Dance companies, stage-show producers and university motion laboratories need a battery-powered humanoid robot that dances beside people. It must have adult proportions, keep time with fast music, balance on the toe of one foot with the other leg drawn up, and land small hops on one leg. The hands are for gesture. They need not grip; props are strapped to the palm. Audiences stand close, so no wires or bare machinery may show along the limbs.

It works indoors on dry stages and hangs from a stand when off. A radio stop must cut motor power without help from the computer. The stand and its accessories bolt to the robot's back.

We expect to build 1,000 a year. We have our own machine, fabrication and assembly shops. Regional suppliers offer castings, forgings, extrusions, plastic and rubber parts, sheet work, printed parts, gears, motors, bearings, electronics and surface treatment.

| Need | Target or limit |
|---|---|
| Standing height | 1.6 to 2.0 m |
| Standing width × depth, arms hanging | 500 × 300 mm at most |
| Mass with battery | 80 kg at most |
| Driven axes | 31 |
| Toe stand | held on one foot |
| Landing on one leg | 2.5 times body weight |
| Knee fold | at least 130° |
| Leg raised sideways | at least 110° |
| Hip and knee speed | at least 700°/s |
| Waist lean, forward and sideways | at least 25°, also combined |
| Payload at each palm | 7 kg |
| Battery, to suit existing chargers | 64.8 V nominal |
| Running time at 325 W mean | 3 h |
| Back mounting | four M6 points, 150 mm wide × 176 mm high |

---

**What dancing asks of the joints**

I budget 70 kg, so one leg carries 687 N standing and 1.7 kN when landing. The knee sets the largest drive. A peak of 360 N m holds the landing with the knee up to 0.21 m ahead of the load line (360 / 1,717 N). A lasting 120 N m holds a one-legged bend with a 0.17 m lever.

**Thirty-one axes, one kind of drive**

Six axes go to each leg, seven to each arm, three to the waist and two to the neck. A single drive size would simplify buying, but the 107 mm leg unit cannot fit an arm about 77 mm across. I use four sizes, 107, 80, 64 and 46 mm across, and two variants of the smaller ones for the waist and ankle roll.

All share one layout: frameless motor, hollow compound planetary gear, crossed roller output bearing, two encoders and a driver board. The leg motor has a 34.1 mm rotor radius and a 16 mm stack. At 22 kPa of gap shear it gives 2.57 N m. Through 60:1 at 80 % efficiency that is 123 N m, against the 120 required. Shear and efficiency are assumed and the margin is 3 %, so a bench run under closed covers must confirm it, or the stack must grow.

**Hips in a V**

One-legged standing loads the hip roll axis by body weight times its distance from the middle. With level pitch drives that distance would be 162 mm and the torque 111 N m. Canting them 30° downward brings it to 140 mm and 96 N m, a better margin under 120. The roll unit sits in a bracket on the pitch flange. A fork spans it, with a bearing at the rear, and stands on the yaw unit.

**A knee driven from above**

A drive on the knee axis would be simplest, but it puts a 107 mm barrel at the knee and about 2.3 kg further from the hip. I place it 170 mm higher. A 42 mm crank and a rod turn the shin as a parallelogram, so torque and speed pass through one to one.

An upright crank would line up with the rod at 6° of bend and lock. Set 26° forward, it stays at least 15° from either dead line over the whole range of -5 to 145°. The price is force at the stops: 360 / (0.042 × sin 15°) = 33 kN. That calls for 20 mm rod pins, a crank supported on both sides, and two spherical plain bearings rated at 56 kN static each.

**Rising onto a toe**

Drives at the ankle would thicken it and add mass at the end of the leg. Both sit in the calf and work a steel cross and the heel through rods.

With the heel raised 60°, the toe's contact lies 32 mm ahead of the ankle and needs 22 N m. The pitch drive's lasting 28 N m gives about 27 through the linkage there. At 30° the lever is 105 mm and the need 72 N m, above the 67 N m peak. The robot can therefore hold the toe stand but must rise into it with momentum or on both feet.

Ankle roll gets 20 N m at peak through 1.95:1, or 39 N m. Weight at the edge of the 90 mm wide sole needs 31.

**Two small motors bend the waist**

One drive per axis would need the 107 mm size. Instead two 64 mm units sit side by side under the chest and push on a post on the yaw drive through cranks and links. They work together for pitch and against each other for roll. With 1.1:1 leverage the pair gives 2 × 82 × 1.1 = 180 N m at peak and 81 lasting. About 33 kg of upper body leaning the full 30°, with its centre 0.3 m up, needs 49, more than the 45 of a single 80 mm unit.

**Arms, head and hands**

The arm units follow in series. With the elbow at a right angle, 7 kg at 330 mm takes 22.7 of the elbow's lasting 28 N m and leaves 5 for the forearm itself, whose moment is still to be summed. With the palm up, the wrist takes 6.2 of 8 N m. With the hand on edge, it needs 9.6 and relies on peak torque. An arm held straight out also works above its lasting rating.

The neck uses two of the smallest units. Fingers are passive, hollow bones bonded at fixed bends.

**Metal inside, moulded skin outside**

Housings, thighs, shins and most arm links are 7075 aluminium, turned or milled. Cranks and crosses are milled from quenched and tempered 42CrMo4. Hip brackets and forks, shoulder brackets, waist post and base, and knee rods would turn much of a billet into chips. They are investment cast with 1 mm left on machined faces. The straight rods are cut from bar.

At 1,000 robots a year, moulds for the PC-ABS skin are justified. Most links get two half shells with drafted walls, generally 2.2 mm thick. The soles are moulded rubber and the eye windows are printed.

Motors, gear sets, bearings, battery, computer, camera and fans are bought.

**Wires through the joints**

A separate lead to every motor would crowd a leg drive's 10 mm cable bore. Power and data instead pass from driver to driver, mostly through the hollow shafts. Each leg has a 30 A fuse and wiring for 20 A, or 1.3 kW. The arms, and the waist's lean drives with the neck, have 6.3 A fuses; waist yaw is fed through the left leg's supply. The radio stop opens a switch ahead of all motor branches; the computer's supply lies before that switch.

**Building and opening it**

Each drive is built mostly through its open rear and arrives as a unit. The pelvis comes first, then legs, trunk, head and arms. Most leg and shoulder leads go in on the way, before their joints are closed. The other wiring follows, then most covers, and the battery slides in from the left flank. Snap caps uncover the knee, calf and elbow drives. Most other service starts by unscrewing half shells.

**Check against the brief**

- Height: met, 1,820 mm.
- Width and depth: met, about 436 × 248 mm, over the elbow caps and from back to toes.
- Mass: not shown yet. 70 kg is a budget; the pieces' masses must be summed, then the robot weighed.
- Driven axes: met, 31.
- Toe stand: torque met from 60° of heel lift; balance to be tested. A slow rise on one foot is not possible.
- Landing: knee torque met up to a 0.21 m lever. The ankle allows only about 38 mm fore and aft and 23 mm sideways at its peak, so the foot must land under the load. Strength to be tested; I estimate up to 450 MPa in the knee rod's shank, and fatigue in that casting has to be worked out before release.
- Knee fold and side raise: met, 145° and 125°.
- Hip and knee speed: 860°/s by rating, to be tested. It does not coincide with peak torque. Keeping time with fast music is not proven: ankle roll reaches only 292°/s (570 / 1.95), so the dances' joint speeds must be compared with the ratings, and drives that are too slow changed for faster ones.
- Waist lean: met singly, 30° forward and to either side. The linkage also reaches 25° both ways at once: the post's ball then lies 108.7 mm from the crank's axis, seen along that axis, and crank and link span 30 + 79.8 = 109.8 mm. That is 18° from the dead line, against 15° at the knee. The skirt's clearance over the pelvis in that lean is still to be checked. At full forward pitch I estimate only 21° of roll, and the controller must stay inside that.
- Payload: met for lasting holds only with the elbow bent and the palm up, provided that the forearm's own moment stays within 5 N m; otherwise for short moves. This stays open: the arms need larger drives, unless the buyer, still to be asked, can do without longer holds.
- Battery voltage: met, 64.8 V.
- Running time: just missed, 972 Wh / 325 W = 2.99 h, with no reserve for ageing; to be tested. The pack must get cells of slightly higher capacity, so that it delivers at least 975 Wh when new.
- Back mounting: met, four M6 threads at 150 × 176 mm. The back shell's own screws sit in them, deep in wells, so a stand needs longer screws and spacers.
- Hidden machinery: missed in part. Most wires run inside the limbs, but the wrist pitch drive and its lead show in part between cuff and hand, the ankle drives' lead shows behind the knee, and the heel's rod shows behind the lower shin. Stretch sleeves must cover all three, tested over the full travel. The waist's cranks, links and leads are bare at the back and need a gaiter.
- Radio stop: provided, to be tested. There are no brakes, so the robot sinks when it acts and needs its stand. Near people it must dance on a slack overhead line that catches it by the back mounting; the jerk on the threads has to be worked out, and the line limits turns, which the buyer has yet to accept. The model below has none of the changes I call for yet; all of them hold up its release.
- Dry indoor use: suited; it is not sealed against water.

Three more doubts hold up release. The thin output bearings at wrist pitch, shoulder yaw and waist yaw may be overloaded by a neighbouring drive's peak; that moment must be set against their static rating, and any that fall short made wider. The overhung screws that hold the rod ends' balls at ankle and waist depend on their preload. A break at the ankle would throw the robot, so each needs a second lug at its free end, as at the heel. The hip wires twist hard at the ends of travel; they need an endurance test, and longer free lengths if they fail.

design.py (build123d, millimetres) builds the pieces and their assembly, and ends with product, the parts list, where each made piece names the folder of its shop programs. Part 1 of 5:

FILE: design.py
"""Sizes hold for the robot standing with its arms hanging: x forward, y left, z up. Each link is drawn
for the left side, round its own joint; POSE then bends the joints."""

import math
from functools import cache, partial
from typing import NamedTuple

from build123d import *


# ---------------------------------------------------------------- skeleton
X, Y, Z = Vector(1, 0, 0), Vector(0, 1, 0), Vector(0, 0, 1)
HERE = Location()

PELVIS = Vector(0, 0, 1036)  # where the hip pitch axes cross
HIP_CANT, HIP_FLANGE, HIP_REACH = 30, 96, 66  # along the pitch axis: to its flange, then on to the roll axis
HIP_AXIS = Y.rotate(Axis.X, -HIP_CANT)
HIP = PELVIS + HIP_AXIS * (HIP_FLANGE + HIP_REACH)
HIP_INSET, HIP_DROP = 14, 77
THIGH = HIP + Vector(0, -HIP_INSET, -HIP_DROP)
KNEE_DRIVE, KNEE_PIVOT = Vector(6, 4, -153), Vector(-12, 0, -323)  # from the top of the thigh
KNEE = THIGH + KNEE_PIVOT
SHIN_LENGTH = 500
ANKLE = KNEE - Z * SHIN_LENGTH
WAIST_FLANGE, WAIST = Vector(0, 0, 1120), Vector(0, 0, 1160)
NECK = Vector(-12, 0, 1585)
SHOULDER_CANT, SHOULDER_REACH, SHOULDER_DROP = 20, 60, 33
SHOULDER_AXIS = Y.rotate(Axis.X, SHOULDER_CANT)
SHOULDER_FLANGE = Vector(0, 107, 1510)
SHOULDER = SHOULDER_FLANGE + SHOULDER_AXIS * SHOULDER_REACH + SHOULDER_AXIS.cross(X) * SHOULDER_DROP
ELBOW_LEAD, UPPER_ARM, FOREARM, CUFF_LENGTH, WRIST_LENGTH = 15, 240, 126, 64, 50
ELBOW = SHOULDER + Vector(ELBOW_LEAD, 0, -UPPER_ARM)
CUFF = SHOULDER - Z * (UPPER_ARM + FOREARM)
WRIST = CUFF - Z * CUFF_LENGTH
HAND = WRIST - Z * WRIST_LENGTH

# name, on, moves, through, about, range
TRUNK_AXES = [
    ("waist yaw", "pelvis", "waist post", WAIST, Z, (-100, 100)),
    ("waist roll", "waist post", "waist cross", WAIST, X, (-30, 30)),
    ("waist pitch", "waist cross", "torso", WAIST, Y, (-25, 30)),
    ("neck pitch", "torso", "neck", NECK, Y, (-30, 48)),
    ("neck yaw", "neck", "head", NECK, Z, (-100, 100)),
]
LIMB_AXES = [
    ("hip pitch", "pelvis", "hip", HIP, HIP_AXIS, (-140, 160)),
    ("hip roll", "hip", "hip fork", HIP, X, (-27, 125)),
    ("hip yaw", "hip fork", "thigh", THIGH, Z, (-160, 160)),
    ("knee", "thigh", "shin", KNEE, Y, (-5, 145)),
    ("ankle roll", "shin", "ankle cross", ANKLE, X, (-20, 20)),
    ("ankle pitch", "ankle cross", "foot", ANKLE, Y, (-35, 65)),
    ("shoulder pitch", "torso", "shoulder", SHOULDER_FLANGE, SHOULDER_AXIS, (-150, 105)),
    ("shoulder roll", "shoulder", "shoulder fork", SHOULDER, X, (-30, 140)),
    ("shoulder yaw", "shoulder fork", "upper arm", SHOULDER, Z, (-150, 150)),
    ("elbow", "upper arm", "forearm", ELBOW, Y, (-145, 85)),
    ("forearm roll", "forearm", "cuff", CUFF, Z, (-150, 150)),
    ("wrist pitch", "cuff", "wrist", WRIST, Y, (-33, 33)),
    ("wrist yaw", "wrist", "hand", HAND, X, (-70, 70)),
]
POSE = {
    "waist yaw": 0, "waist roll": -18, "waist pitch": -1, "neck pitch": 6, "neck yaw": -29,
    "left hip pitch": -5, "left hip roll": 56, "left hip yaw": 82, "left knee": 127, "left ankle pitch": 48,
    "left shoulder pitch": 7, "left shoulder roll": 75, "left shoulder yaw": -79, "left elbow": -10,
    "left forearm roll": 85, "left wrist yaw": -4,
    "right hip pitch": 4, "right hip roll": 12, "right hip yaw": 89, "right knee": 7, "right ankle pitch": 52,
    "right shoulder pitch": -150, "right shoulder roll": 70, "right shoulder yaw": -56, "right elbow": -39,
    "right forearm roll": 77, "right wrist yaw": -19,
}
PELVIS_HEIGHT, HEADING, PELVIS_PITCH, PELVIS_ROLL = 1162.7, -110, -1, 11.5

# ---------------------------------------------------------------- fits and fastenings
WALL = 2.2  # covers
DRAFT, END_DRAFT, SIDE_DRAFT = [math.tan(math.radians(a)) for a in (1, 0.65, 1.5)]  # of mouldings: walls, end faces, and the skin at the parting
SHUT_OFF = math.tan(math.radians(3))  # where cavity and core close on each other along the pull
PARTING_GAP = 0.1  # a side, between two half shells
CAST_STOCK = 1  # on the faces of an investment casting that are machined
LEAD_IN = 0.4
SLIP = 0.04  # off the diameter of a spigot
PRESS = 0.03  # onto the diameter of a pressed pin
BOND = 0.08  # off the diameter of ring gears and stators, for the retaining compound
RING_FIT = 0.01  # N7: off the bore of a ball bearing's seat
PITCH = {2: 0.4, 2.5: 0.45, 3: 0.5, 4: 0.7, 5: 0.8, 6: 1, 8: 1.25, 10: 1.5, 12: 1.75}
CLEARANCE = {2: 2.4, 2.2: 2.6, 2.5: 2.9, 2.9: 3.4, 3: 3.4, 4: 4.5, 4.2: 4.7, 5: 5.5, 6: 6.6}  # ISO 273
HEAD = {2: 3.8, 2.2: 4.2, 2.5: 4.5, 2.9: 5.5, 3: 5.5, 4: 7, 4.2: 8, 5: 8.5, 6: 10, 8: 13}
COUNTERSUNK = 2.24  # head of ISO 10642, in diameters


# ---------------------------------------------------------------- sketches and features
WAYS = {"x": X, "y": Y, "z": Z}


def polar(radius, angle, z=0):
    return Vector(radius * math.cos(math.radians(angle)), radius * math.sin(math.radians(angle)), z)


def frame(origin, z_dir, x_dir=None):
    if x_dir is None:
        across = X if abs(Vector(z_dir).normalized().X) < 0.9 else Y
        x_dir = Vector(z_dir).cross(across).cross(Vector(z_dir))
    return Plane(origin, x_dir, z_dir).location


def spot(place, point):
    return (place * Pos(Vector(point))).position


def way(place, direction):
    return spot(place, direction) - place.position


def across(axis, level):
    """The sketch plane across an axis. Its coordinates are (y, z), (x, z) or (x, y)."""
    return {"x": Plane.YZ.offset(level), "y": Plane.XZ.offset(-level), "z": Plane.XY.offset(level)}[axis]


def outline(*corners):
    """A sketch through corners (u, v), or (u, v, radius) where they are rounded."""
    points, ends = [Vector(c[0], c[1]) for c in corners], []
    for k, (corner, p) in enumerate(zip(corners, points)):
        if len(corner) < 3 or not corner[2]:
            ends.append((p,))
            continue
        a, b = (points[k - 1] - p).normalized(), (points[(k + 1) % len(points)] - p).normalized()
        half, r = math.acos(a.dot(b)) / 2, corner[2]
        ends.append((p + a * (r / math.tan(half)), p + (a + b).normalized() * (r / math.sin(half) - r), p + b * (r / math.tan(half))))
    return closed(ends)


def belt(*wheels):
    """The sketch inside a belt that runs anticlockwise round wheels (u, v, radius); radius 0 is a corner."""
    normals, ends = [], []
    for (u, v, r), (p, q, s) in zip(wheels, wheels[1:] + wheels[:1]):
        normals.append(math.degrees(math.atan2(q - v, p - u) - math.acos((r - s) / math.hypot(p - u, q - v))))
    for k, (u, v, r) in enumerate(wheels):
        wrap = (normals[k] - normals[k - 1]) % 360
        ends.append([Vector(u, v) + polar(r, normals[k - 1] + wrap * f) for f in ((0, 0.5, 1) if r else (0,))])
    return closed(ends)


def closed(ends):
    edges = []
    for this, following in zip(ends, ends[1:] + ends[:1]):
        if len(this) == 3:
            edges.append(Edge.make_three_point_arc(*this))
        if (following[0] - this[-1]).length > 1e-6:
            edges.append(Edge.make_line(this[-1], following[0]))
    return Face(Wire(edges))


def symmetric(*side):
    """A sketch from its corners on the side of positive u."""
    return outline(*side, *[(-c[0], *c[1:]) for c in reversed(side) if c[0]])


def disc(radius, u=0, v=0):
    return Face(Wire.make_circle(radius, Plane((u, v, 0))))


def oblong(u0, u1, v0, v1, radius=0):
    return outline((u0, v0, radius), (u1, v0, radius), (u1, v1, radius), (u0, v1, radius))


def blended(radius, first, *others):
    """Sketches united, with their inside corners rounded for the mill."""
    face = (first.fuse(*others) if others else first).clean().face()
    inside = []
    for vertex in face.vertices():
        at = Vector(vertex)
        ways = [e.tangent_at(t) * (1 - 2 * t) for e in face.edges() for t in (0, 1) if (e.position_at(t) - at).length < 1e-4]
        between_edges = ways[0] + ways[1]
        if between_edges.length > 0.03 and not face.is_inside(at + between_edges.normalized() * 0.05):
            inside.append(vertex)
    return face.fillet_2d(radius, inside) if inside else face


def prism(sketch, axis, start, end):
    return Solid.extrude(across(axis, start) * sketch, WAYS[axis] * (end - start))


def drafted(sketch, axis, start, end, slope=DRAFT, less=0):
    """A prism of lines and arcs whose walls lean in from start to end (out, if slope is negative); less moves them all in."""
    edges = sketch.outer_wire().order_edges()
    first = edges[0]
    inward = Z if sketch.is_inside(first @ 0.5 + Z.cross(first % 0.5) * 0.05) else -Z

    def ring(level, by):
        if len(edges) == 1:
            return across(axis, level) * Wire.make_circle(first.radius - by, Plane(first.arc_center))
        corners = [e @ 0 + inward.cross(before % 1 + e % 0) * (by / (1 + (before % 1).dot(e % 0))) for before, e in zip([edges[-1], *edges], edges)]
        return across(axis, level) * Wire([Edge.make_line(a, b) if e.geom_type == GeomType.LINE else Edge.make_three_point_arc(a, e @ 0.5 + inward.cross(e % 0.5) * by, b)
                                           for e, a, b in zip(edges, corners, corners[1:] + corners[:1])])

    return Solid.make_loft([ring(start, less), ring(end, less + slope * abs(end - start))], ruled=True)


def pad(sketch, axis, start, end, at=HERE, mode=Mode.ADD):
    """Extrudes a sketch along an axis, between two levels, onto the part that is being built."""
    extrude(at * (across(axis, start) * sketch), amount=end - start, dir=way(at, WAYS[axis]), mode=mode)


pocket = partial(pad, mode=Mode.SUBTRACT)
trim = partial(pad, mode=Mode.INTERSECT)


def half_section(*corners):
    """A sketch in the XZ plane through (r, z), or (r, z, chamfer)."""
    points, out = [Vector(c[0], c[1]) for c in corners], []
    for k, (corner, p) in enumerate(zip(corners, points)):
        sides = (points[k - 1], points[(k + 1) % len(points)])
        out += [p + (q - p).normalized() * corner[2] for q in sides] if len(corner) > 2 else [p]
    return Plane.XZ * outline(*[(p.X, p.Y) for p in out])


def turned(*corners, at=HERE, mode=Mode.ADD):
    revolve(at * half_section(*corners), Axis(at.position, way(at, Z)), mode=mode)


def round_body(*corners):
    return Solid.revolve(half_section(*corners), 360, Axis.Z)


def cone(radius, start, end, slope=DRAFT):
    return round_body((0, start), (radius, start), (radius - slope * abs(end - start), end), (0, end))


def lathed(*corners):
    """A round solid through (r, z), or (r, z, radius) where its outline is rounded."""
    return Solid.revolve(Plane.XZ * outline(*corners), 360, Axis.Z)


def sleeve(bore, outside, start, end):
    turned((bore / 2, start), (outside / 2, start), (outside / 2, end), (bore / 2, end))


class Hole(NamedTuple):
    """kind: "drill", "flat" (a counterbore), "sink" (a countersink), "tap" or "seat" (H7, with a lead-in)."""

    kind: str
    at: Vector
    along: Vector
    d: float
    depth: float
    through: bool = False

    def cutter(self):
        r, z = self.d / 2, self.depth
        if self.kind == "sink":
            shape = [(r, 0), (0.3 * r, 0.7 * r), (0, 0.7 * r)]
        elif self.kind == "seat":
            shape = [(r + LEAD_IN, 0), (r, LEAD_IN), (r, z), (0, z)]
        elif self.through or self.kind == "flat":
            shape = [(r, 0), (r, z), (0, z)]
        elif self.kind == "tap":
            core, end = r - PITCH[self.d] / 2, z + 2 * PITCH[self.d]
            shape = [(r, 0), (r, z), (core, z), (core, end), (0, end + 0.6 * core)]
        else:
            shape = [(r, 0), (r, z), (0, z + 0.6 * r)]
        return frame(self.at, self.along) * round_body((0, 0), *shape)


def seat(at, along, d, depth, through=True):
    return [Hole("seat", Vector(at), along, d, depth, through)]


def bored(at, along, d, depth, kind="drill", through=True):
    return [Hole(kind, Vector(at), along, d, depth, through)]


class Screws(NamedTuple):
    """Like screws. Each mouth is the place where one enters its thread, z toward the head; grip lies between."""

    size: float
    length: float
    grip: float
    mouths: list
    standard: str = "ISO4762"

    def at(self, place):
        return self._replace(mouths=[place * m for m in self.mouths])

    def holes(self, kind, above, d, depth, through=False):
        return [Hole(kind, spot(m, Z * above), way(m, -Z), d, depth, through) for m in self.mouths]

    def clear(self, sunk=0, start=None, end=0):
        """Clearance holes between two heights over the mouth, under counterbores that are sunk so deep."""
        start = self.grip if start is None else start
        holes = self.holes("drill", start, CLEARANCE[self.size], start - end, True)
        head = HEAD[self.size] + 0.5
        if self.standard == "ISO10642":
            head = COUNTERSUNK * self.size + 0.2
            start += 0.1
            holes += self.holes("sink", start, head, head / 2)
        return holes + (self.holes("flat", start + sunk, head, sunk) if sunk else [])

    def countersunk(self, over=0.7):
        """Through a round wall, whose face lies a little over the heads."""
        start, head = self.grip + over, COUNTERSUNK * self.size + 2 * over
        return self.holes("drill", start, CLEARANCE[self.size], start + 0.2, True) + self.holes("sink", start, head, head / 2)

    def tapped(self, through=0):
        if self.standard == "TAPPING":
            return self.holes("flat", 0, round(0.78 * self.size, 1), self.length - self.grip + 1)
        return self.holes("tap", 0, self.size, through or self.length - self.grip + 2 * PITCH[self.size], bool(through))

    def bosses(self, start=0, end=60):
        """The same in a moulding, round the wells."""
        return [m * cone(HEAD[self.size] / 2 + 1.9, start, end, -END_DRAFT) for m in self.mouths]

    def wells(self, start=0, end=70):
        """What the cavity's pins leave open for shank and head."""
        shank, head = CLEARANCE[self.size] / 2, HEAD[self.size] / 2 + 0.25
        return [m * round_body((0, start - 0.5), (shank, start - 0.5), (shank + (self.grip - start) * DRAFT, self.grip), (head, self.grip),
                               (head + (end - self.grip) * END_DRAFT, end), (0, end)) for m in self.mouths]

    def sockets(self, depth=60):
        """Bosses for tapping screws, cored as far toward the skin as a pin can stand."""
        core, outside, pin = 0.4 * self.size, 0.4 * self.size + 1.3, 7.5 * self.size
        return [m * round_body((core, 0), (outside, 0), (outside + depth * END_DRAFT, -depth), (0, -depth), (0, -pin), (core - pin * END_DRAFT, -pin)) for m in self.mouths]


def row(size, length, grip, toward, level, points, standard="ISO4762"):
    """Screws into a face at that level, their heads toward "+x", "-y" and so on."""
    out = WAYS[toward[1]] * (1 if toward[0] == "+" else -1)
    return Screws(size, length, grip, [frame(across(toward[1], level).from_local_coords(p), out) for p in points], standard)


def circle(size, length, grip, toward, level, diameter, count, first):
    return row(size, length, grip, toward, level, [polar(diameter / 2, first + k * 360 / count) for k in range(count)])


def radial(size, length, grip, radius, level, angles, standard="ISO10642"):
    return Screws(size, length, grip, [frame(polar(radius, a, level), polar(1, a)) for a in angles], standard)


def finished(builder, *holes, blank=None):
    """Drills the part. The piece keeps its holes, and its shape before them, for the programs."""
    undrilled, holes = builder.part, [h for some in holes for h in some]
    piece = Part((undrilled.cut(*[h.cutter() for h in holes]) if holes else undrilled).solids())
    piece.undrilled, piece.holes, piece.blank, piece.mould = undrilled, holes, blank, None
    return piece


def flip(v):
    return Vector(v.X, -v.Y, v.Z)


def other_hand(left):
    with BuildPart() as part:
        add(left.mirror(Plane.XZ))
    piece = Part(part.part.solids())
    piece.undrilled, piece.blank = left.undrilled.mirror(Plane.XZ), left.blank and left.blank.mirror(Plane.XZ)
    piece.holes = [h._replace(at=flip(h.at), along=flip(h.along)) for h in left.holes]
    piece.mould = left.mould and left.mould.mirrored()
    return piece


# ---------------------------------------------------------------- sculpted bodies
def between(rows, count):
    """Rows at even steps, on curves that pass through the given ones and never overshoot them."""
    steps = [math.hypot(b[0] - a[0], max(abs(v - u) for u, v in zip(a[1:], b[1:]))) for a, b in zip(rows, rows[1:])]
    rates = [[(v - u) / h for u, v in zip(a, b)] for a, b, h in zip(rows, rows[1:], steps)]
    slopes = [rates[0], *([2 * p * q / (p + q) if p * q > 0 else 0 for p, q in zip(a, b)] for a, b in zip(rates, rates[1:])), rates[-1]]
    out = []
    for i in range(count):
        s, k = i * sum(steps) / (count - 1), 0
        while k < len(steps) - 1 and s > steps[k]:
            s, k = s - steps[k], k + 1
        t, h = s / steps[k], steps[k]
        out.append([(1 + 2 * t) * (1 - t) ** 2 * a + t * (1 - t) ** 2 * h * p + t * t * (3 - 2 * t) * b + t * t * (t - 1) * h * q
                    for a, b, p, q in zip(rows[k], rows[k + 1], slopes[k], slopes[k + 1])])
    return out


def oval(z, x0, x1, y0, y1, n=2, angles=range(0, 360, 18)):
    """Points round a section at z. n: 2 an ellipse, 3 full, 5 nearly square."""
    points = []
    for angle in angles:
        c, s, _ = polar(1, angle)
        r = (abs(c) ** n + abs(s) ** n) ** (-1 / n)
        points.append(Vector((x0 + x1 + (x1 - x0) * r * c) / 2, (y0 + y1 + (y1 - y0) * r * s) / 2, z))
    return points


def inset(rings, wall):
    """The rings of the room inside a wall, which runs out a little past both ends."""
    out, last = [], len(rings) - 1
    for k, ring in enumerate(rings):
        square = (ring[len(ring) // 3] - ring[0]).cross(ring[2 * len(ring) // 3] - ring[0]).normalized()
        points = []
        for i, p in enumerate(ring):
            along = (ring[(i + 1) % len(ring)] - p).normalized() + (p - ring[i - 1]).normalized()
            normal = along.cross(rings[min(k + 1, last)][i] - rings[max(k - 1, 0)][i]).normalized()
            if k in (0, last):
                level = along.cross(square).normalized()
                points.append(p - level * (wall / max(level.dot(normal), 0.5)) + square * (0.3 if k else -0.3))
            else:
                points.append(p - normal * wall)
        out.append(points)
    return out


def skin(rings, wall=0, creases=()):
    """A smooth solid through rings of points, which run anticlockwise; with a wall, the room inside it."""
    wires = []
    for ring in inset(rings, wall) if wall else rings:
        count = len(ring)
        breaks, edges = creases or (count // 8, count // 8 + count // 2), []
        for a, b in zip(breaks, (*breaks[1:], breaks[0] + count)):
            points = [ring[i % count] for i in range(a, b + 1)]
            ways = [((ring[(i + 1) % count] - ring[i % count - 1]) * 8 - ring[(i + 2) % count] + ring[i % count - 2]) / 12 for i in (a, b)]
            edges.append(Edge.make_spline(points, None if creases else ways, parameters=list(range(len(points))), scale=False))
        wires.append(Wire(edges))
    return Solid.make_loft(wires)


def body(rows, wall=0, count=12):
    """A smooth solid along z through rows (z, x0, x1, y0, y1, n), the lowest first."""
    return skin([oval(*r) for r in between(rows, count)], wall)


def cut(*shapes):
    add(list(shapes), mode=Mode.SUBTRACT, clean=False)


def keep(shape):
    add(shape, mode=Mode.INTERSECT, clean=False)


def band(radius, start, end, u=0, v=0):
    """The rib by which a cover grips the round foot of its link."""
    return Pos(u, v) * round_body((radius, start), (radius + 40, start), (radius + 40, end), (radius, end))


def beyond(axis, level, side):
    """All that lies on one side of a parting plane."""
    return prism(oblong(-2000, 2000, -2000, 2000), axis, level, level + side * 2000)


# ---------------------------------------------------------------- mouldings
def stations(rows, count, wall=0, shut=()):
    """Even rows (z, sizes from the axis, one more value); with a wall, those of the room inside, which runs out past the ends but for those that are shut."""
    fine, low, high, out = between(rows, 1500), rows[0][0], rows[-1][0], []
    for z, *sizes, last in between(rows, count):
        if wall:
            z += ((high - z) * (wall if "low" in shut else -0.3) - (z - low) * (wall if "high" in shut else -0.3)) / (high - low)
            sizes = [min(r[i + 1] - math.sqrt(wall ** 2 - (r[0] - z) ** 2) for r in fine if abs(r[0] - z) < wall) for i in range(len(sizes))]
        out.append((z, *sizes, last))
    return out


def half(rows, pull, wall=0, parting=0, shut=(), count=14):
    """The side toward pull (along x or y) of a smooth solid through rows (z, x0, x1, y0, y1, n), with draft; with a wall, the room inside it."""
    over = Y if pull.X else X
    rows = [(z, -Vector(x0, y0).dot(over), Vector(x1, y1).dot(over), max(Vector(x0, y0).dot(pull), Vector(x1, y1).dot(pull)), n) for z, x0, x1, y0, y1, n in rows]
    low, high, base, wires = rows[0][0], rows[-1][0], parting - (1 if wall else 0.5), []
    for z, left, right, crown, n in stations(rows, count, wall, shut):
        full, up, foot = 8 * 2 ** (-1 / n) - 4, (pull + Z * (END_DRAFT * (high + low - 2 * z) / (high - low))) * (crown - base), pull * base + Z * z
        lean, points = over * (SIDE_DRAFT * (base - crown)), [foot + over * right, foot + over * ((right - left) / 2) + up, foot - over * left]
        arch = Edge.make_spline(points, [(lean + up) * full, over * (-full * (left + right) / 2), (lean - up) * full], parameters=[0, 1, 2], scale=False)
        wires.append(Wire([arch, Edge.make_line(points[2], points[0])]))
    return Solid.make_loft(wires)


def facet(point, normal, s, wall=0):
    """What a plane takes off the left (1) or the right (-1) of a skin, or of the room inside it."""
    point, normal = [Vector(x, s * y, z) for x, y, z in (point, normal)]
    return frame(point, normal) * beyond("z", -wall, 1)


def round_end(radius, crown, n):
    """Rows that close the cheek of a fork round the x axis."""
    return [(radius * f, -crown * (1 - f ** n) ** (1 / n), crown * (1 - f ** n) ** (1 / n), -radius * math.sqrt(1 - f * f), radius * math.sqrt(1 - f * f), n - 1.5 * f)
            for f in (0, 0.25, 0.5, 0.7, 0.85, 0.94, 0.985)]


def rib(radius, start, end, pull, u=0, v=0):
    """A band with draft, in the half shell that leaves its core along pull."""
    lean = 200 * END_DRAFT
    return band(radius, start - lean, end + lean, u, v) & frame((0, 0, 0), Z, pull) * prism(outline((-5, start), (195, start - lean), (195, end + lean), (-5, end)), "y", -200, 200)


class Mould(NamedTuple):
    """The body that the cavity shapes, the rooms that the core takes out of it, the way that the cavity leaves, the parting plane's level
    that way, and the slides (shape, way out)."""

    outside: Solid
    rooms: list
    pull: Vector
    rim: float = PARTING_GAP
    slides: tuple = ()

    def mirrored(self):
        return Mould(self.outside.mirror(Plane.XZ), [room.mirror(Plane.XZ) for room in self.rooms], flip(self.pull), self.rim,
                     [(shape.mirror(Plane.XZ), flip(out)) for shape, out in self.slides])

    def piece(self, *holes):
        with BuildPart() as part:
            add(self.outside.cut(frame(self.pull * self.rim, self.pull) * beyond("z", 0, -1)), clean=False)
            for room in (*self.rooms, *[shape for shape, _ in self.slides]):
                cut(room)
        piece = finished(part, *holes)
        piece.mould = self
        return piece


# ---------------------------------------------------------------- drive units, their inside
# The output flange's face is z = 0 and the unit lies behind it. All sizes share one layout.
FRONT, RACE, FLANGE = -1, -2.5, -7.5  # housing's face, output bearing's face, back of the flange
SPIGOT, WINDING, BALL_WIDTH, RIM, BOARD = 1.5, 2.5, 4, 2.5, 1.6
AIR_GAP, GAP_SHEAR, GEAR_EFFICIENCY = 0.4, (22e3, 65e3), 0.8  # shear in Pa, lasting and at peak
SUN_KEY = 3.4  # width of the slot by which the rotor shaft drives the sun gear


class Unit(NamedTuple):
    name: str
    outside: float
    nose: float  # spigot, and the ring gear's outside
    plate: float  # length of the nose: the thickness of the plate that it is mounted in
    roller: tuple  # crossed roller bearing: bore, outside, width
    ball: tuple  # rotor bearings: number, bore, outside
    motor: tuple  # stator outside, stator bore, rotor bore
    gear_end: float
    motor_end: float
    tube: float
    pilot: float
    mount: tuple  # screws: size, length, grip, circle, count
    output: tuple
    rear: tuple  # size, length, circle
    board: tuple  # diameter, screw size, screw circle
    pin_circle: float  # of the phase pins
    ratio: int
    rated: float  # N m
    peak: float
    speed: float  # degrees a second
    kin: "Unit" = None  # the size whose flange, end cover and board it takes

    @property
    def family(self):
        return self.kin or self

    @property
    def core(self):
        """The size whose motor, rotor shaft and magnets it takes."""
        return self.family if self.motor_torque == self.family.motor_torque else self

    @property
    def motor_torque(self):
        """N m, lasting and at peak, from the rotor's surface."""
        radius, stack = (self.motor[1] / 2 - AIR_GAP) / 1000, (self.gear_end - self.motor_end - 2 * WINDING) / 1000
        return [2 * math.pi * radius ** 2 * stack * shear for shear in GAP_SHEAR]

    @property
    def gear_front(self):
        return min(self.shoulder - 2.5, RACE - self.roller[2] - 0.5)

    @property
    def clamp(self):
        """Outside of the shoulders on the output bearing's inner ring."""
        bore, outside, _ = self.roller
        return bore + max(4, (outside - bore) // 3)

    @property
    def dowel(self):
        return max(3, self.output[0])

    @property
    def dowels(self):
        """The carrier's pins, between the output screws: they clock the link and carry the torque."""
        return [polar(self.output[3] / 2, angle) for angle in ((60, 120, 240, 300) if self.output[4] == 6 else (90, 270))]

    @property
    def shoulder(self):
        return FRONT - self.plate

    @property
    def end(self):
        return self.motor_end - 3

    @property
    def back(self):
        return self.end - RIM

    @property
    def mount_screws(self):
        size, length, grip, diameter, count = self.mount
        return circle(size, length, grip, "+z", self.shoulder, diameter, count, 0 if count == 6 else 45)

    @property
    def output_screws(self):
        """They pass link and flange into the planet carrier, and clamp the bearing's inner ring between the two."""
        size, length, grip, diameter, count = self.output
        return circle(size, length, grip - FLANGE, "+z", FLANGE, diameter, count, 180 / count)

    def rear_screws(self, foot=0, length=None, first=45):
        return circle(self.rear[0], length or self.rear[1], RIM + foot, "-z", self.end, self.rear[2], 4, first)

    @property
    def side_screws(self):
        """For the sockets of the pelvis."""
        return radial(5, 12, 5, self.outside / 2, self.gear_end + 9, (30, 150, 210, 330))

    @property
    def board_screws(self):
        return circle(self.board[1], 6, BOARD, "-z", self.back, self.board[2], 2, 45)

    @property
    def phase_pins(self):
        radius = self.pin_circle / 2
        return [polar(radius, 90 + k * math.degrees((2.2 + self.outside / 30) / radius)) for k in (-1, 0, 1)]

    @property
    def tube_wall(self):
        return 1.5 if self.outside > 100 else 0.5

    @property
    def phase_pin(self):
        return 2 if self.outside > 70 else 1

    def mount_holes(self, at):
        holes = seat(spot(at, Z * self.shoulder), way(at, Z), self.nose, self.plate)
        return holes + self.mount_screws.at(at).clear(self.plate - self.mount[2])

    def output_holes(self, at, thickness):
        holes = seat(at.position, way(at, Z), self.pilot, thickness)
        for p in self.dowels:
            holes += seat(spot(at, p), way(at, Z), self.dowel, thickness)
        return holes + self.output_screws.at(at).clear(thickness - self.output[2], end=-FLANGE)


LEG = Unit("Leg", 107, 86, 10, (50, 80, 13), (6704, 20, 27), (94, 69, 59), -34, -55, 13, 20,
           (5, 12, 4.5, 97, 6), (6, 20, 4.5, 38, 6), (3, 8, 100.5), (92, 2.5, 84), 74, 60, 120, 360, 860)
TRUNK = Unit("Trunk", 80, 62, 7, (45, 56, 10), (6703, 17, 23), (68, 48, 40), -28, -46, 12, 18,
             (4, 10, 3, 72, 6), (4, 16, 3.5, 34, 6), (3, 8, 74), (66, 2.5, 58), 53, 60, 45, 120, 860)
ARM = Unit("Arm", 64, 48, 6, (30, 41, 10), (6701, 12, 18), (52, 37, 30), -26, -41, 8, 13,
           (3, 8, 3, 56, 6), (3, 16, 4, 22, 6), (3, 8, 58), (50, 2, 44), 40.5, 80, 28, 67, 860)
SMALL = Unit("Small", 46, 34, 5, (20, 31, 5), (6700, 10, 15), (38, 27, 22), -20, -32, 6, 8,
             (2.5, 6, 2, 41, 4), (2.5, 12, 1.5, 15, 4), (2, 6, 42), (37, 2, 31), 29.5, 64, 8, 20, 570)
TWIN = ARM._replace(name="Waist", gear_end=-28, motor_end=-46, rated=37, peak=82, kin=ARM)  # longer gears and stack, for the pair in the waist
ROCKER = SMALL._replace(name="Ankle", roller=(20, 31, 10), gear_end=-24.5, motor_end=-36.5, kin=SMALL)  # two output bearings, for the ankle's roll crank
UNITS = (LEG, TRUNK, ARM, SMALL, TWIN, ROCKER)
# Motor and gear give, lasting / at peak: Leg 123 / 365, Trunk 48 / 142, Arm 29 / 86, Small and Ankle 8.5 / 25, Waist 38 / 111 N m.
assert all(torque * u.ratio * GEAR_EFFICIENCY >= rating for u in UNITS for torque, rating in zip(u.motor_torque, (u.rated, u.peak)))


def housing(u):
    """A cup, open at the rear: seats for the output bearing, the ring gear, the stator and the end cover."""
    outside = u.roller[1]
    lip, gear = outside / 2 - 1.5, u.gear_front
    nose, r = (u.nose - SLIP) / 2, (u.outside - SLIP) / 2
    with BuildPart() as part:
        turned((lip, FRONT), (nose, FRONT, LEAD_IN), (nose, u.shoulder), (r, u.shoulder, LEAD_IN), (r, u.end, LEAD_IN),
               (u.motor[0] / 2, u.end, LEAD_IN), (u.motor[0] / 2, u.gear_end - WINDING), (u.nose / 2, u.gear_end - WINDING, LEAD_IN),
               (u.nose / 2, gear), (outside / 2, gear, LEAD_IN), (outside / 2, RACE), (lip, RACE))
    sides = u.side_screws.tapped((u.outside - u.nose) / 2 + 0.2) if u in (LEG, TRUNK) else []
    return finished(part, u.mount_screws.tapped(), *[u.rear_screws(length=u.rear[1] + 2, first=a).tapped() for a in (0, 45)], sides)


def flange(u):
    hub, pilot, bore = u.roller[0] / 2, (u.pilot - SLIP) / 2, u.tube / 2 + 0.03
    with BuildPart() as part:
        turned((bore, SPIGOT, 0.3), (pilot, SPIGOT, 0.3), (pilot, 0), (u.clamp / 2, 0, 0.3), (u.clamp / 2, RACE), (hub, RACE),
               (hub, FLANGE, 0.3), (bore, FLANGE, 0.3))
    return finished(part, u.output_screws.clear(start=-FLANGE), *[seat(p + Z * FLANGE, Z, u.dowel, -FLANGE) for p in u.dowels])


def end_cover(u):
    """Carries the rear rotor bearing, and the driver board over a milled dish."""
    race, spigot, r, face = (u.ball[2] - RING_FIT) / 2, u.motor[0] / 2 - 0.03, (u.outside - SLIP) / 2, u.motor_end - 0.5
    hub = u.end + 1 + BALL_WIDTH
    with BuildPart() as part:
        turned((race, hub, 0.3), (race + 1.5, hub), (race + 1.5, face), (spigot, face, LEAD_IN), (spigot, u.end), (r, u.end),
               (r, u.back, 0.3), (race - 0.6, u.back), (race - 0.6, u.end + 1), (race, u.end + 1))
        blank = part.part
        reach, land = u.board[0] / 2 - 0.5, u.board[2] / 2 - u.board[1]
        dish = (disc(reach) & oblong(-land, land, -reach - 1, reach + 1)).face()
        pocket(dish.fillet_2d(3.5, [v for v in dish.vertices() if abs(abs(v.X) - land) < 1e-3]), "z", u.back, u.end, at=Rot(0, 0, 45))
    pins = [bored(p + Z * u.back, Z, u.phase_pin + 1.5, face - u.back) for p in u.phase_pins]
    return finished(part, u.rear_screws().clear(), u.rear_screws(first=0).clear(), u.board_screws.tapped(face - u.back), *pins, blank=blank)


def sun_seat(u):
    return u.ball[1] - (2 if u.outside < 70 else 3)


def rotor_shaft(u):
    bore, journal, web, stub = max(u.tube + 0.5, sun_seat(u) - 2) / 2, u.ball[1] / 2, u.motor[2] / 2 - 0.02, sun_seat(u) / 2
    front, rear, tip = u.gear_end + 1 - BALL_WIDTH, u.end + 1 + BALL_WIDTH, u.gear_end + 4.5
    with BuildPart() as part:
        turned((bore, tip), (stub, tip, 0.2), (stub, u.gear_end + 1.5), (journal, u.gear_end + 1.5, 0.3), (journal, front), (journal + 0.8, front),
               (journal + 0.8, front - 1), (web, front - 1, LEAD_IN), (web, rear + 1, LEAD_IN), (journal + 0.8, rear + 1), (journal + 0.8, rear),
               (journal, rear), (journal, u.end - 1.8, 0.3), (bore, u.end - 1.8))
        blank = part.part
        pocket(oblong(-journal, journal, -SUN_KEY / 2, SUN_KEY / 2), "z", tip - 2.6, tip)
    return finished(part, blank=blank)


def cable_tube(u):
    """Turns with the output, keeps the cable off the rotor, and carries the output encoder's magnet."""
    with BuildPart() as part:
        sleeve(u.tube - 2 * u.tube_wall, u.tube, u.back - BOARD - 0.6, -1)
    return finished(part)


def board_place(u):
    return frame(Z * u.back, -Z, X)


def driver_board(u):
    with BuildPart() as part:
        pad(disc(u.board[0] / 2), "z", 0, BOARD)
        pocket(disc(u.tube / 2 + 1.5), "z", 0, BOARD)
        for mouth in u.board_screws.mouths:
            pocket(disc(u.board[1] / 2 + 0.1, mouth.position.X, -mouth.position.Y), "z", 0, BOARD)
        for p in u.phase_pins:
            pocket(disc(u.phase_pin / 2 + 0.1, p.X, -p.Y), "z", 0, BOARD)
    return finished(part)


CAP_WALL, CAP_SCREW = 13, 20


def journal_cap(u, span, journal, width, notch):
    """Closes a roll unit, and bears the rear cheek of its fork, which lies span behind the flange."""
    r, room, step, back = u.outside / 2, u.board[0] / 2 + 0.5, u.back - CAP_WALL, 1 - span
    dome = u.rear[2] / 2 - 3.5
    with BuildPart() as part:
        turned((room, u.back), (r, u.back), (r, step, LEAD_IN), (dome, step), (dome, back, 1), (journal / 2 + 1.2, back), (journal / 2 + 1.2, -span),
               (journal / 2, -span), (journal / 2, -span - width, LEAD_IN), (journal / 2 - 2, -span - width), (journal / 2 - 2, back + 2.5),
               (dome - 2.5, back + 2.5), (dome - 2.5, step + 2), (room, step + 2))
        blank = part.part
        pocket(oblong(dome - 9, r + 10, -notch / 2, notch / 2, 4.5), "z", back - 1, u.back + 1)
    return finished(part, u.rear_screws(CAP_WALL, CAP_SCREW).clear(end=RIM), blank=blank)


# Bought parts of a unit
def plain_ring(bore, outside, start, end):
    with BuildPart() as part:
        sleeve(bore, outside, start, end)
    return finished(part)


def race(bore, outside, width, inner):
    parting = bore + 0.32 * (outside - bore)
    return plain_ring(bore, parting, 0, width) if inner else plain_ring(parting + 0.1, outside, 0, width)


def roller_race(u, inner):
    bore, outside, width = u.roller
    parting = (bore + outside) // 2
    return plain_ring(*((bore, parting) if inner else (parting + 0.1, outside)), RACE - width, RACE)


def gear_sizes(u):
    """Pitch radii of sun and ring, and the back of the carrier's plate."""
    return sun_seat(u) / 2 + 1, u.nose / 2 - 2, min(u.output[2] - u.output[1] - 0.5, u.gear_front - 2.5)


def output_ring(u):
    """Pitch radius of the output ring. The gear is a Wolfrom set: the sun rolls stepped planets round the fixed ring, and their smaller steps turn this one."""
    sun, ring, _ = gear_sizes(u)
    return (ring + sun) / 2 / (1 - (1 - (1 + ring / sun) / u.ratio) * (ring - sun) / 2 / ring)


def ring_gear(u):
    """The fixed ring. Its collar clamps the output bearing's outer ring; its rear wall carries the front rotor bearing."""
    _, ring, plate = gear_sizes(u)
    collar, behind, front, ball = u.roller[1] / 2 - 0.1, RACE - u.roller[2], u.gear_front, (u.ball[2] - RING_FIT) / 2
    hub, rim, middle = u.gear_end + 1 - BALL_WIDTH, (u.nose - BOND) / 2, (plate + u.gear_end + 2) / 2
    with BuildPart() as part:
        turned((collar - 1.5, behind), (collar, behind), (collar, front), (rim, front, LEAD_IN), (rim, u.gear_end), (ball + 1.5, u.gear_end),
               (ball + 1.5, hub), (ball, hub), (ball, u.gear_end + 1), (ball - 0.6, u.gear_end + 1), (ball - 0.6, u.gear_end + 1.5),
               (ring, u.gear_end + 1.5), (ring, middle), (ring + 1.1, middle), (ring + 1.1, front - 0.7), (collar - 1.5, front - 0.7))
    return finished(part)


def carrier(u):
    """The output hub with its ring, and the four stepped planets in it, drawn at their pitch circles."""
    sun, ring, plate = gear_sizes(u)
    behind, last, orbit, driven = RACE - u.roller[2], u.gear_end + 2, (sun + ring) / 2, output_ring(u)
    middle, web = (plate + last) / 2, u.gear_front - 1
    with BuildPart() as part:
        sleeve(u.tube + 0.5, u.roller[0], plate, FLANGE)
        sleeve(u.tube + 0.5, u.clamp, plate, behind)
        for p in u.dowels:
            turned((0, FLANGE), (u.dowel / 2 - 0.01, FLANGE), (u.dowel / 2 - 0.01, u.dowel + 1, 0.3), (0, u.dowel + 1), at=Pos(p))
        sleeve(u.tube + 0.5, 2 * driven + 2.6, plate, web)
        sleeve(2 * driven, 2 * driven + 2.6, middle + 0.3, web)
        for k in range(4):
            centre = polar(orbit, 90 * k)
            pad(disc((ring - sun) / 5, centre.X, centre.Y), "z", last, plate)
            pad(disc(ring - orbit - 0.15, centre.X, centre.Y), "z", last, middle)
            pad(disc(driven - orbit - 0.15, centre.X, centre.Y), "z", middle, plate - 0.3)
    return finished(part, u.output_screws.tapped(FLANGE - plate))


def sun_gear(u):
    """Centred by its bore, and driven by two keys in it."""
    sun, _, plate = gear_sizes(u)
    back, front, key = u.gear_end + 1.5, (plate + u.gear_end + 2) / 2, (SUN_KEY - SLIP) / 2
    with BuildPart() as part:
        sleeve(sun_seat(u) - PRESS, 2 * sun, back, front)
        pad(oblong(0.7 - sun, sun - 0.7, -key, key), "z", back + 0.5, front)
        pocket(disc(max(u.tube + 0.5, sun_seat(u) - 2) / 2), "z", back, front)
    return finished(part)


def stator(u):
    """Stack, end windings, and three phase pins that are soldered into the driver board."""
    outside, bore, _ = u.motor
    with BuildPart() as part:
        sleeve(bore, outside - BOND, u.motor_end + WINDING, u.gear_end - WINDING)
        sleeve(bore + 1, u.nose - 1, u.motor_end, u.gear_end - 0.5)
        for p in u.phase_pins:
            pad(disc(u.phase_pin / 2, p.X, p.Y), "z", u.back - BOARD - 0.8, u.motor_end)
    return finished(part)


def rotor(u):
    return plain_ring(u.motor[2], u.motor[1] - 2 * AIR_GAP, u.motor_end + WINDING, u.gear_end - WINDING)


def rotor_magnet(u):
    return plain_ring(u.ball[1] + 0.05, u.ball[1] + 2.5, u.end - 1.6, u.end - 0.1)


def output_magnet(u):
    return plain_ring(u.tube + 0.05, u.tube + 2, u.back - BOARD - 0.6, u.back - 0.2)


def make_leg_housing():
    return housing(LEG)


def make_leg_flange():
    return flange(LEG)


def make_leg_end_cover():
    return end_cover(LEG)


def make_leg_rotor_shaft():
    return rotor_shaft(LEG)


def make_leg_cable_tube():
    return cable_tube(LEG)


def make_leg_driver_board():
    return driver_board(LEG)


def make_trunk_housing():
    return housing(TRUNK)


def make_trunk_flange():
    return flange(TRUNK)


def make_trunk_end_cover():
    return end_cover(TRUNK)


def make_trunk_rotor_shaft():
    return rotor_shaft(TRUNK)


def make_trunk_cable_tube():
    return cable_tube(TRUNK)


def make_trunk_driver_board():
    return driver_board(TRUNK)


def make_arm_housing():
    return housing(ARM)


def make_arm_flange():
    return flange(ARM)


def make_arm_end_cover():
    return end_cover(ARM)


def make_arm_rotor_shaft():
    return rotor_shaft(ARM)


def make_arm_cable_tube():
    return cable_tube(ARM)


def make_arm_driver_board():
    return driver_board(ARM)


def make_small_housing():
    return housing(SMALL)


def make_small_flange():
    return flange(SMALL)


def make_small_end_cover():
    return end_cover(SMALL)


def make_small_rotor_shaft():
    return rotor_shaft(SMALL)


def make_small_cable_tube():
    return cable_tube(SMALL)


def make_small_driver_board():
    return driver_board(SMALL)


def make_waist_housing():
    return housing(TWIN)


def make_waist_rotor_shaft():
    return rotor_shaft(TWIN)


def make_waist_cable_tube():
    return cable_tube(TWIN)


def make_ankle_housing():
    return housing(ROCKER)


def make_ankle_cable_tube():
    return cable_tube(ROCKER)

# ---------------------------------------------------------------- standard parts
def screw(standard, size, length):
    r, head = size / 2, HEAD[size] / 2
    shapes = {
        "ISO4762": [(r, -length, 0.12 * size), (r, 0), (head, 0), (head, size, 0.1 * size), (0, size)],
        "ISO7380": [(r, -length, 0.12 * size), (r, 0), (1.9 * r, 0), (1.9 * r, 0.2 * r), (0.9 * r, 1.1 * r), (0, 1.1 * r)],
        "ISO4026": [(r, -length, 0.18 * size), (r, 0, 0.08 * size), (0, 0)],
        "ISO10642": [(r, -length, 0.1 * size), (r, r - COUNTERSUNK * r), (COUNTERSUNK * r, 0), (0, 0)],
        "TAPPING": [(0.2 * r, -length), (r, 0.8 * size - length), (r, 0), (head, 0), (head, r), (0.65 * head, 0.83 * size), (0, 0.83 * size)],
    }
    top = shapes[standard][-1][1]
    socket = {"ISO4762": 0.47, "ISO4026": 0.29}.get(standard, 0.37) * size
    with BuildPart() as part:
        turned((0, -length), *shapes[standard])
        pocket(outline(*[tuple(polar(socket, 60 * k))[:2] for k in range(6)]), "z", top - 0.4 * size, top)
    return finished(part)


def thin_nut(size, flats, height):
    with BuildPart() as part:
        pad(outline(*[tuple(polar(flats / math.sqrt(3), 60 * k))[:2] for k in range(6)]), "z", 0, height)
        pocket(disc(size / 2), "z", 0, height)
    return finished(part)


class Pivot(NamedTuple):
    """A low-head shoulder screw in a bronze bush. The shoulder seats on z = 0."""

    d: float
    length: float
    thread: float
    reach: float
    head: float
    bush: float


ROLL_PIVOT, PITCH_PIVOT, WAIST_PIVOT = Pivot(16, 18, 12, 14, 21, 19), Pivot(8, 8, 6, 9, 13, 10), Pivot(12, 10, 8, 11, 18, 15)
END_PLAY, PIVOT_HEAD = 0.2, 3


def pivot_screw(p):
    top = p.length + END_PLAY
    with BuildPart() as part:
        turned((0, -p.reach), (p.thread / 2, -p.reach, 0.6), (p.thread / 2, 0), (p.d / 2 - 0.02, 0), (p.d / 2 - 0.02, top), (p.head / 2, top),
               (p.head / 2, top + PIVOT_HEAD, 0.5), (0, top + PIVOT_HEAD))
        pocket(outline(*[tuple(polar(0.28 * p.d, 60 * k))[:2] for k in range(6)]), "z", top, top + PIVOT_HEAD)
    return finished(part)


def pivot_bush(p):
    return plain_ring(p.d, p.bush + PRESS, END_PLAY / 2, END_PLAY / 2 + p.length)


class RodEnd(NamedTuple):
    """A male rod end. The ball's centre is the origin, its bore lies along z and the shank along x."""

    size: float
    ball: float
    width: float  # over the ball's hubs
    head: float
    ring: float
    length: float
    engaged: float
    nut: tuple  # across flats, height

    @property
    def mouth(self):
        """From the ball to the end of the rod."""
        return self.length - self.engaged

    @property
    def hub(self):
        """Diameter of the ball's hubs."""
        return round(1.4 * self.size)

    @property
    def tilt(self):
        """Degrees until the ring meets a hub of the ball."""
        return int(math.degrees(math.acos(self.hub / self.ball) - math.asin(self.ring / self.ball)))


ROLL_END = RodEnd(4, 9.5, 7, 14, 5.3, 30, 10, (7, 2.2))
PITCH_END = RodEnd(6, 12.7, 8, 18, 5, 40, 10, (10, 3))
WAIST_END = RodEnd(8, 17, 17, 24, 6, 32, 10, (13, 4))


def rod_end_eye(e):
    with BuildPart() as part:
        pad(disc(e.head / 2), "z", -e.ring / 2, e.ring / 2)
        pad(disc(e.size / 2), "x", e.head / 2 - 1.5, e.length)
        Sphere(e.ball / 2 + 0.04, mode=Mode.SUBTRACT)
    return finished(part)


def rod_end_ball(e):
    with BuildPart() as part:
        Sphere(e.ball / 2)
        pad(disc(e.hub / 2), "z", -e.width / 2, e.width / 2)
        trim(disc(e.ball), "z", -e.width / 2, e.width / 2)
        pocket(disc(e.size / 2 + 0.01), "z", -e.width, e.width)
    return finished(part)


def link_rod(e, diameter, centres, neck=None):
    """A bar along z, tapped at both ends for rod ends whose balls lie centres apart. neck: diameter and length of its ends, where they are turned down."""
    length = centres - 2 * e.mouth
    with BuildPart() as part:
        pad(disc(diameter / 2), "z", 0, length)
        if neck:
            for end in (HERE, frame(Z * length, -Z)):
                turned((neck[0] / 2, 0), (diameter, 0), (diameter, neck[1] + diameter - neck[0] / 2), (neck[0] / 2, neck[1]), at=end, mode=Mode.SUBTRACT)
    return finished(part, *[bored(at, along, e.size, e.engaged + 3, "tap", False) for at, along in ((Z * 0, Z), (Z * length, -Z))])


def dowel(diameter, length):
    with BuildPart() as part:
        turned((0, 0), (diameter / 2, 0, 0.6), (diameter / 2, length, 0.6), (0, length))
    return finished(part)


BARB, BOW_BEARING = 0.5, 58


def snap_cap(dome, hollow, radius, thick=1):
    """The mould of a cap: under z = 0 two slides leave four springy bows, each with a barb whose ramp draws the cap onto an opening of that radius"""
    r, grip = radius - 0.1, WALL + BARB
    inside, tip, end = r - thick - 0.1, radius + BARB, -grip - 1.3
    posts, bow = [round_body((inside - 1, top), (r, top), (r, end - 2), (inside - 1, end - 2)) for top in (1, -1)]
    barb = round_body((inside, 0.1 - WALL), (r, 0.1 - WALL), (tip, -grip), (tip, -grip - 0.3), (r, end), (inside, end))
    x, slant, _ = polar(1, BOW_BEARING)
    skirt = []
    for u in (-x * r, x * r):
        whole, span, middle = [prism(oblong(u - w * slant / 2, u + w * slant / 2, -99, 99), "z", -10, 2) for w in (19 * thick, 14.5 * thick, 4)]
        skirt += [*(posts & whole).cut(span).solids(), *(bow & span).solids(), *(barb & middle).solids()]
    slides = [(prism(oblong(-120, 120, 0, 120 * s), "z", end - 1, 0).cut(*skirt), Y * s) for s in (1, -1)]
    room = round_body((0, end - 1), (inside + 0.1, end - 1), (inside, 0), *hollow)
    return Mould(dome.fuse(cone(tip + 1, 0, end - 1, 0)), [room], Z, end, slides)


def button(plan, height, bosses, bores):
    """The mould of a bevelled cap that is cored out from behind."""
    outside = drafted(plan, "z", -1, height - 1.5).fuse(drafted(plan, "z", height - 1.5, height, 1, (height - 0.5) * DRAFT))
    return Mould(outside, [drafted(plan, "z", -1, height - WALL, less=WALL).cut(*bosses), *bores], Z, 0)


# ---------------------------------------------------------------- pelvis
HIP_SOCKETS = [frame((0, 0, 0), axis, X) for axis in (HIP_AXIS, flip(HIP_AXIS))]
HIP_PITCH_UNIT = HIP_SOCKETS[0] * Pos(0, 0, HIP_FLANGE)
WAIST_YAW_UNIT = frame(WAIST_FLANGE - PELVIS, Z, -X)
SOCKET_WALL, PELVIS_CORE = 5.5, 36
PELVIS_SEAM, PELVIS_RING, PELVIS_TOP, PELVIS_FLANGE = 68, 69, 82, 2.8
COLLAR_GROOVE = PELVIS_RING - 6.2, PELVIS_SEAM - PELVIS_FLANGE - 0.2, PELVIS_SEAM + 0.2  # radius, from, to
# The shell fans out from a line under the crotch: angle, from that line to crotch and top, half depth, fullness
PELVIS_FAN = [(0, 39, 244, 80, 2.5), (12, 42, 227, 78, 2.4), (22, 45.5, 203, 74, 2.2), (30, 49, 187, 69, 2)]
PELVIS_SCREWS = row(3, 8, 2.5, "-x", -PELVIS_CORE, [(0, -69)])
PELVIS_SHELL_SCREWS = row(2.9, 13, 2.7, "-x", PARTING_GAP, [(-52, 60), (52, 60), (0, -86.5)], "TAPPING")


def make_pelvis_frame():
    """Three sockets on a ring, whose window gives room to the plugs"""
    floor, mouth = HIP_FLANGE + LEG.back, HIP_FLANGE + LEG.shoulder
    top = WAIST_YAW_UNIT.position.Z
    hip_r, waist_r = LEG.outside / 2 + SOCKET_WALL, TRUNK.outside / 2 + SOCKET_WALL

    def corner(along, up, radius=0):
        p = spot(HIP_SOCKETS[0], (0, -up, along))
        return p.Y, p.Z, radius

    with BuildPart() as part:
        pad(symmetric(corner(56, -hip_r - 1), corner(56, hip_r + 1), (waist_r + 1, 56)), "x", -PELVIS_CORE, PELVIS_CORE)
        pad((disc(waist_r) & oblong(0.5 - waist_r, waist_r - 0.5, -50, 50)).face(), "z", 56, top + TRUNK.shoulder)
        for socket in HIP_SOCKETS:
            pad(disc(hip_r), "z", 56, mouth, at=socket)
        pocket(symmetric(corner(floor + 1, -46, 6.5), corner(floor + 1, 46, 6.5), (33, top + TRUNK.back + 1, 6.5)), "x", -60, 60)
        for socket in HIP_SOCKETS:
            pocket(disc(LEG.board[0] / 2 + 1.5), "z", floor - 8, mouth, at=socket)
        pocket(disc(TRUNK.board[0] / 2 + 1), "z", top + TRUNK.back - 8, top)
    holes = [seat(spot(s, Z * mouth), way(s, -Z), LEG.outside + 2 * SLIP, mouth - floor, False) + LEG.side_screws.at(s * Pos(0, 0, HIP_FLANGE)).countersunk()
             for s in HIP_SOCKETS]
    holes += [seat(Z * (top + TRUNK.shoulder), -Z, TRUNK.outside + 2 * SLIP, TRUNK.shoulder - TRUNK.back, False), TRUNK.side_screws.at(WAIST_YAW_UNIT).countersunk()]
    return finished(part, *holes, PELVIS_SCREWS.tapped())


def pelvis_body(wall=0):
    rows = [(-a, *rest) for a, *rest in PELVIS_FAN[:0:-1]] + PELVIS_FAN
    hinge = Pos(0, 0, -PELVIS_SEAM / math.sin(math.radians(HIP_CANT)))
    return skin([[spot(hinge * Rot(-90 - a, 0, 0), p) for p in oval(0, -depth, depth, -top, -crotch, n)]
                 for a, crotch, top, depth, n in between(rows, 11)], wall)


def pelvis_shell(s):
    """Its flanges close round the grooves of the hip collars."""
    def past(level, slope):
        return [socket * prism(outline((-5 * s, level), (95 * s, level + 100 * slope), (95 * s, 200), (-5 * s, 200)), "y", -120, 120) for socket in HIP_SOCKETS]

    screws, gap = PELVIS_SHELL_SCREWS, 2 * PARTING_GAP
    notch = drafted(symmetric((24, PELVIS_TOP - 16.5, 8), (34, PELVIS_TOP + 0.5), (90, PELVIS_TOP + 0.5), (90, 150)), "x", -5 * s, 100 * s, -DRAFT)
    bosses, wells = (screws.sockets(), []) if s > 0 else (screws.bosses(gap - 1) + PELVIS_SCREWS.bosses(), screws.wells(gap - 1) + PELVIS_SCREWS.wells())
    outside = (pelvis_body() & beyond("x", -s, s)).cut(notch, *past(PELVIS_SEAM - 0.05, -END_DRAFT), *wells)
    room = (pelvis_body(WALL) & beyond("x", -2 * s, s)).cut(*bosses, *past(PELVIS_SEAM - PELVIS_FLANGE + 0.8, -END_DRAFT))
    return Mould(outside, [room, *[socket * cone(PELVIS_RING - 6, PELVIS_SEAM - 4, PELVIS_SEAM + 1, 0) for socket in HIP_SOCKETS]], X * s).piece()


def make_front_pelvis_shell():
    return pelvis_shell(1)


def make_rear_pelvis_shell():
    return pelvis_shell(-1)


def make_hip_collar():
    """The cone round a socket of the pelvis; the two shells close round its groove."""
    ring, end, bore = PELVIS_RING - 2, HIP_FLANGE - 3, LEG.outside / 2 + SOCKET_WALL + 0.1
    groove, lip, start = COLLAR_GROOVE
    with BuildPart() as part:
        turned((bore, start + 5), (bore + 0.5, start + 4), (bore + 0.5, lip - 1.6), (groove + 2, lip - 1.6), (groove + 2, start), (ring, start), (ring, start + 4), (61.5, end - 6), (bore + 1.1, end), (bore, end))
        blank = part.part
        cut(band(groove, lip, start))
    return finished(part, blank=blank)


# ---------------------------------------------------------------- hip
HIP_SPAN, HIP_CHEEK, HIP_BASE = 40, 11, 17  # half the fork's gap; thickness of its cheeks and its base
HIP_ROLL_UNIT = frame((HIP_SPAN, 0, HIP_REACH), X, -Z)  # on the bracket
HIP_ROLL_OUTPUT = frame(X * HIP_SPAN, X, -Z)  # on the fork
HIP_YAW_OUTPUT = Pos(THIGH - HIP)
HIP_FOOT, HIP_TIE = 61, -52
HIP_CHEEK_SCREWS = row(5, 16, 5.5, "-x", -HIP_SPAN, [(-HIP_INSET + y, HIP_BASE / 2 - HIP_DROP) for y in (-22, 0, 22)])
HIP_COVER_SCREWS = radial(3, 8, 4, HIP_FOOT, 8, (-78, 78)).at(HIP_YAW_OUTPUT)
HIP_REAR_COVER_SCREWS = radial(3, 8, 4, HIP_FOOT, 8, (102, 258)).at(HIP_YAW_OUTPUT)
HIP_COVER_ROWS = [(-76.5, -65.5, 65.5, -79.5, 51.5, 2), (-62, -65.5, 65.5, -79.5, 51.7, 2.03), (-40, -65, 65, -79, 54, 2.7), (-18, -63.5, 63.5, -78, 57, 3.6),
                  (5, -63, 63, -78, 57.5, 4.2), (28, -61.5, 61.5, -74, 50.5, 4.2), (44, -56.5, 56.5, -70, 37, 4), (55, -46, 46, -60, 17, 3.6)]
HIP_FACE = 60
HIP_LID = [(17, 6, 3), (-3, 21, 3), (-26, -15, 3), (-25, -66, 2), (-12, -66, 2), (-12, -36, 1), (-2, -36, 2)]
HIP_HATCH = [(13, 5, 2), (-2, 16, 2), (-23, -16, 2), (-22, -62, 1), (-15, -62, 1), (-15, -33, 2), (-4, -33, 1)]


def hip_cradle(end):
    """The room that the bracket leaves for the roll unit, as far as x = end."""
    return prism(oblong(-90, 90, 32, 160).fuse(disc(LEG.outside / 2 + 0.7, 0, HIP_REACH)).clean().face(), "x", -70, end)


def make_hip_bracket():
    """A cast cone on the pitch flange, which cradles the roll unit and ends in the ring that this is screwed into."""
    ring, back, face = LEG.outside / 2 + 1.5, HIP_SPAN + LEG.shoulder, HIP_SPAN + FRONT
    with BuildPart() as part:
        pad(belt((-51, -CAST_STOCK, 0), (51, -CAST_STOCK, 0), (0, HIP_REACH, ring)), "x", -34, face + CAST_STOCK)
        keep(lathed((0, -2), (48, -2), (50, 12, 40), (70, 48), (70, 130), (0, 130)))
        cut(hip_cradle(back - CAST_STOCK))
        pocket(disc(LEG.nose / 2 - 1.5 * CAST_STOCK, 0, HIP_REACH), "x", 0, 50)
        casting = part.part
        trim(oblong(-50, face, 0, 130), "y", -70, 70)
        cut(hip_cradle(back))
        pocket(oblong(-3.8, 3.8, 3, 24, 3.5), "x", -40, -6)  # cable way
    return finished(part, LEG.mount_holes(HIP_ROLL_UNIT), LEG.output_holes(HERE, 20), blank=casting)


def make_hip_journal_cap():
    return journal_cap(LEG, 2 * HIP_SPAN, 20, 7, 20)


def hip_cheek():
    return belt((-HIP_INSET - 33, -HIP_DROP, 0), (-HIP_INSET + 30, -HIP_DROP, 0), (0, 0, 27), (-HIP_INSET - 23, -50, 10))
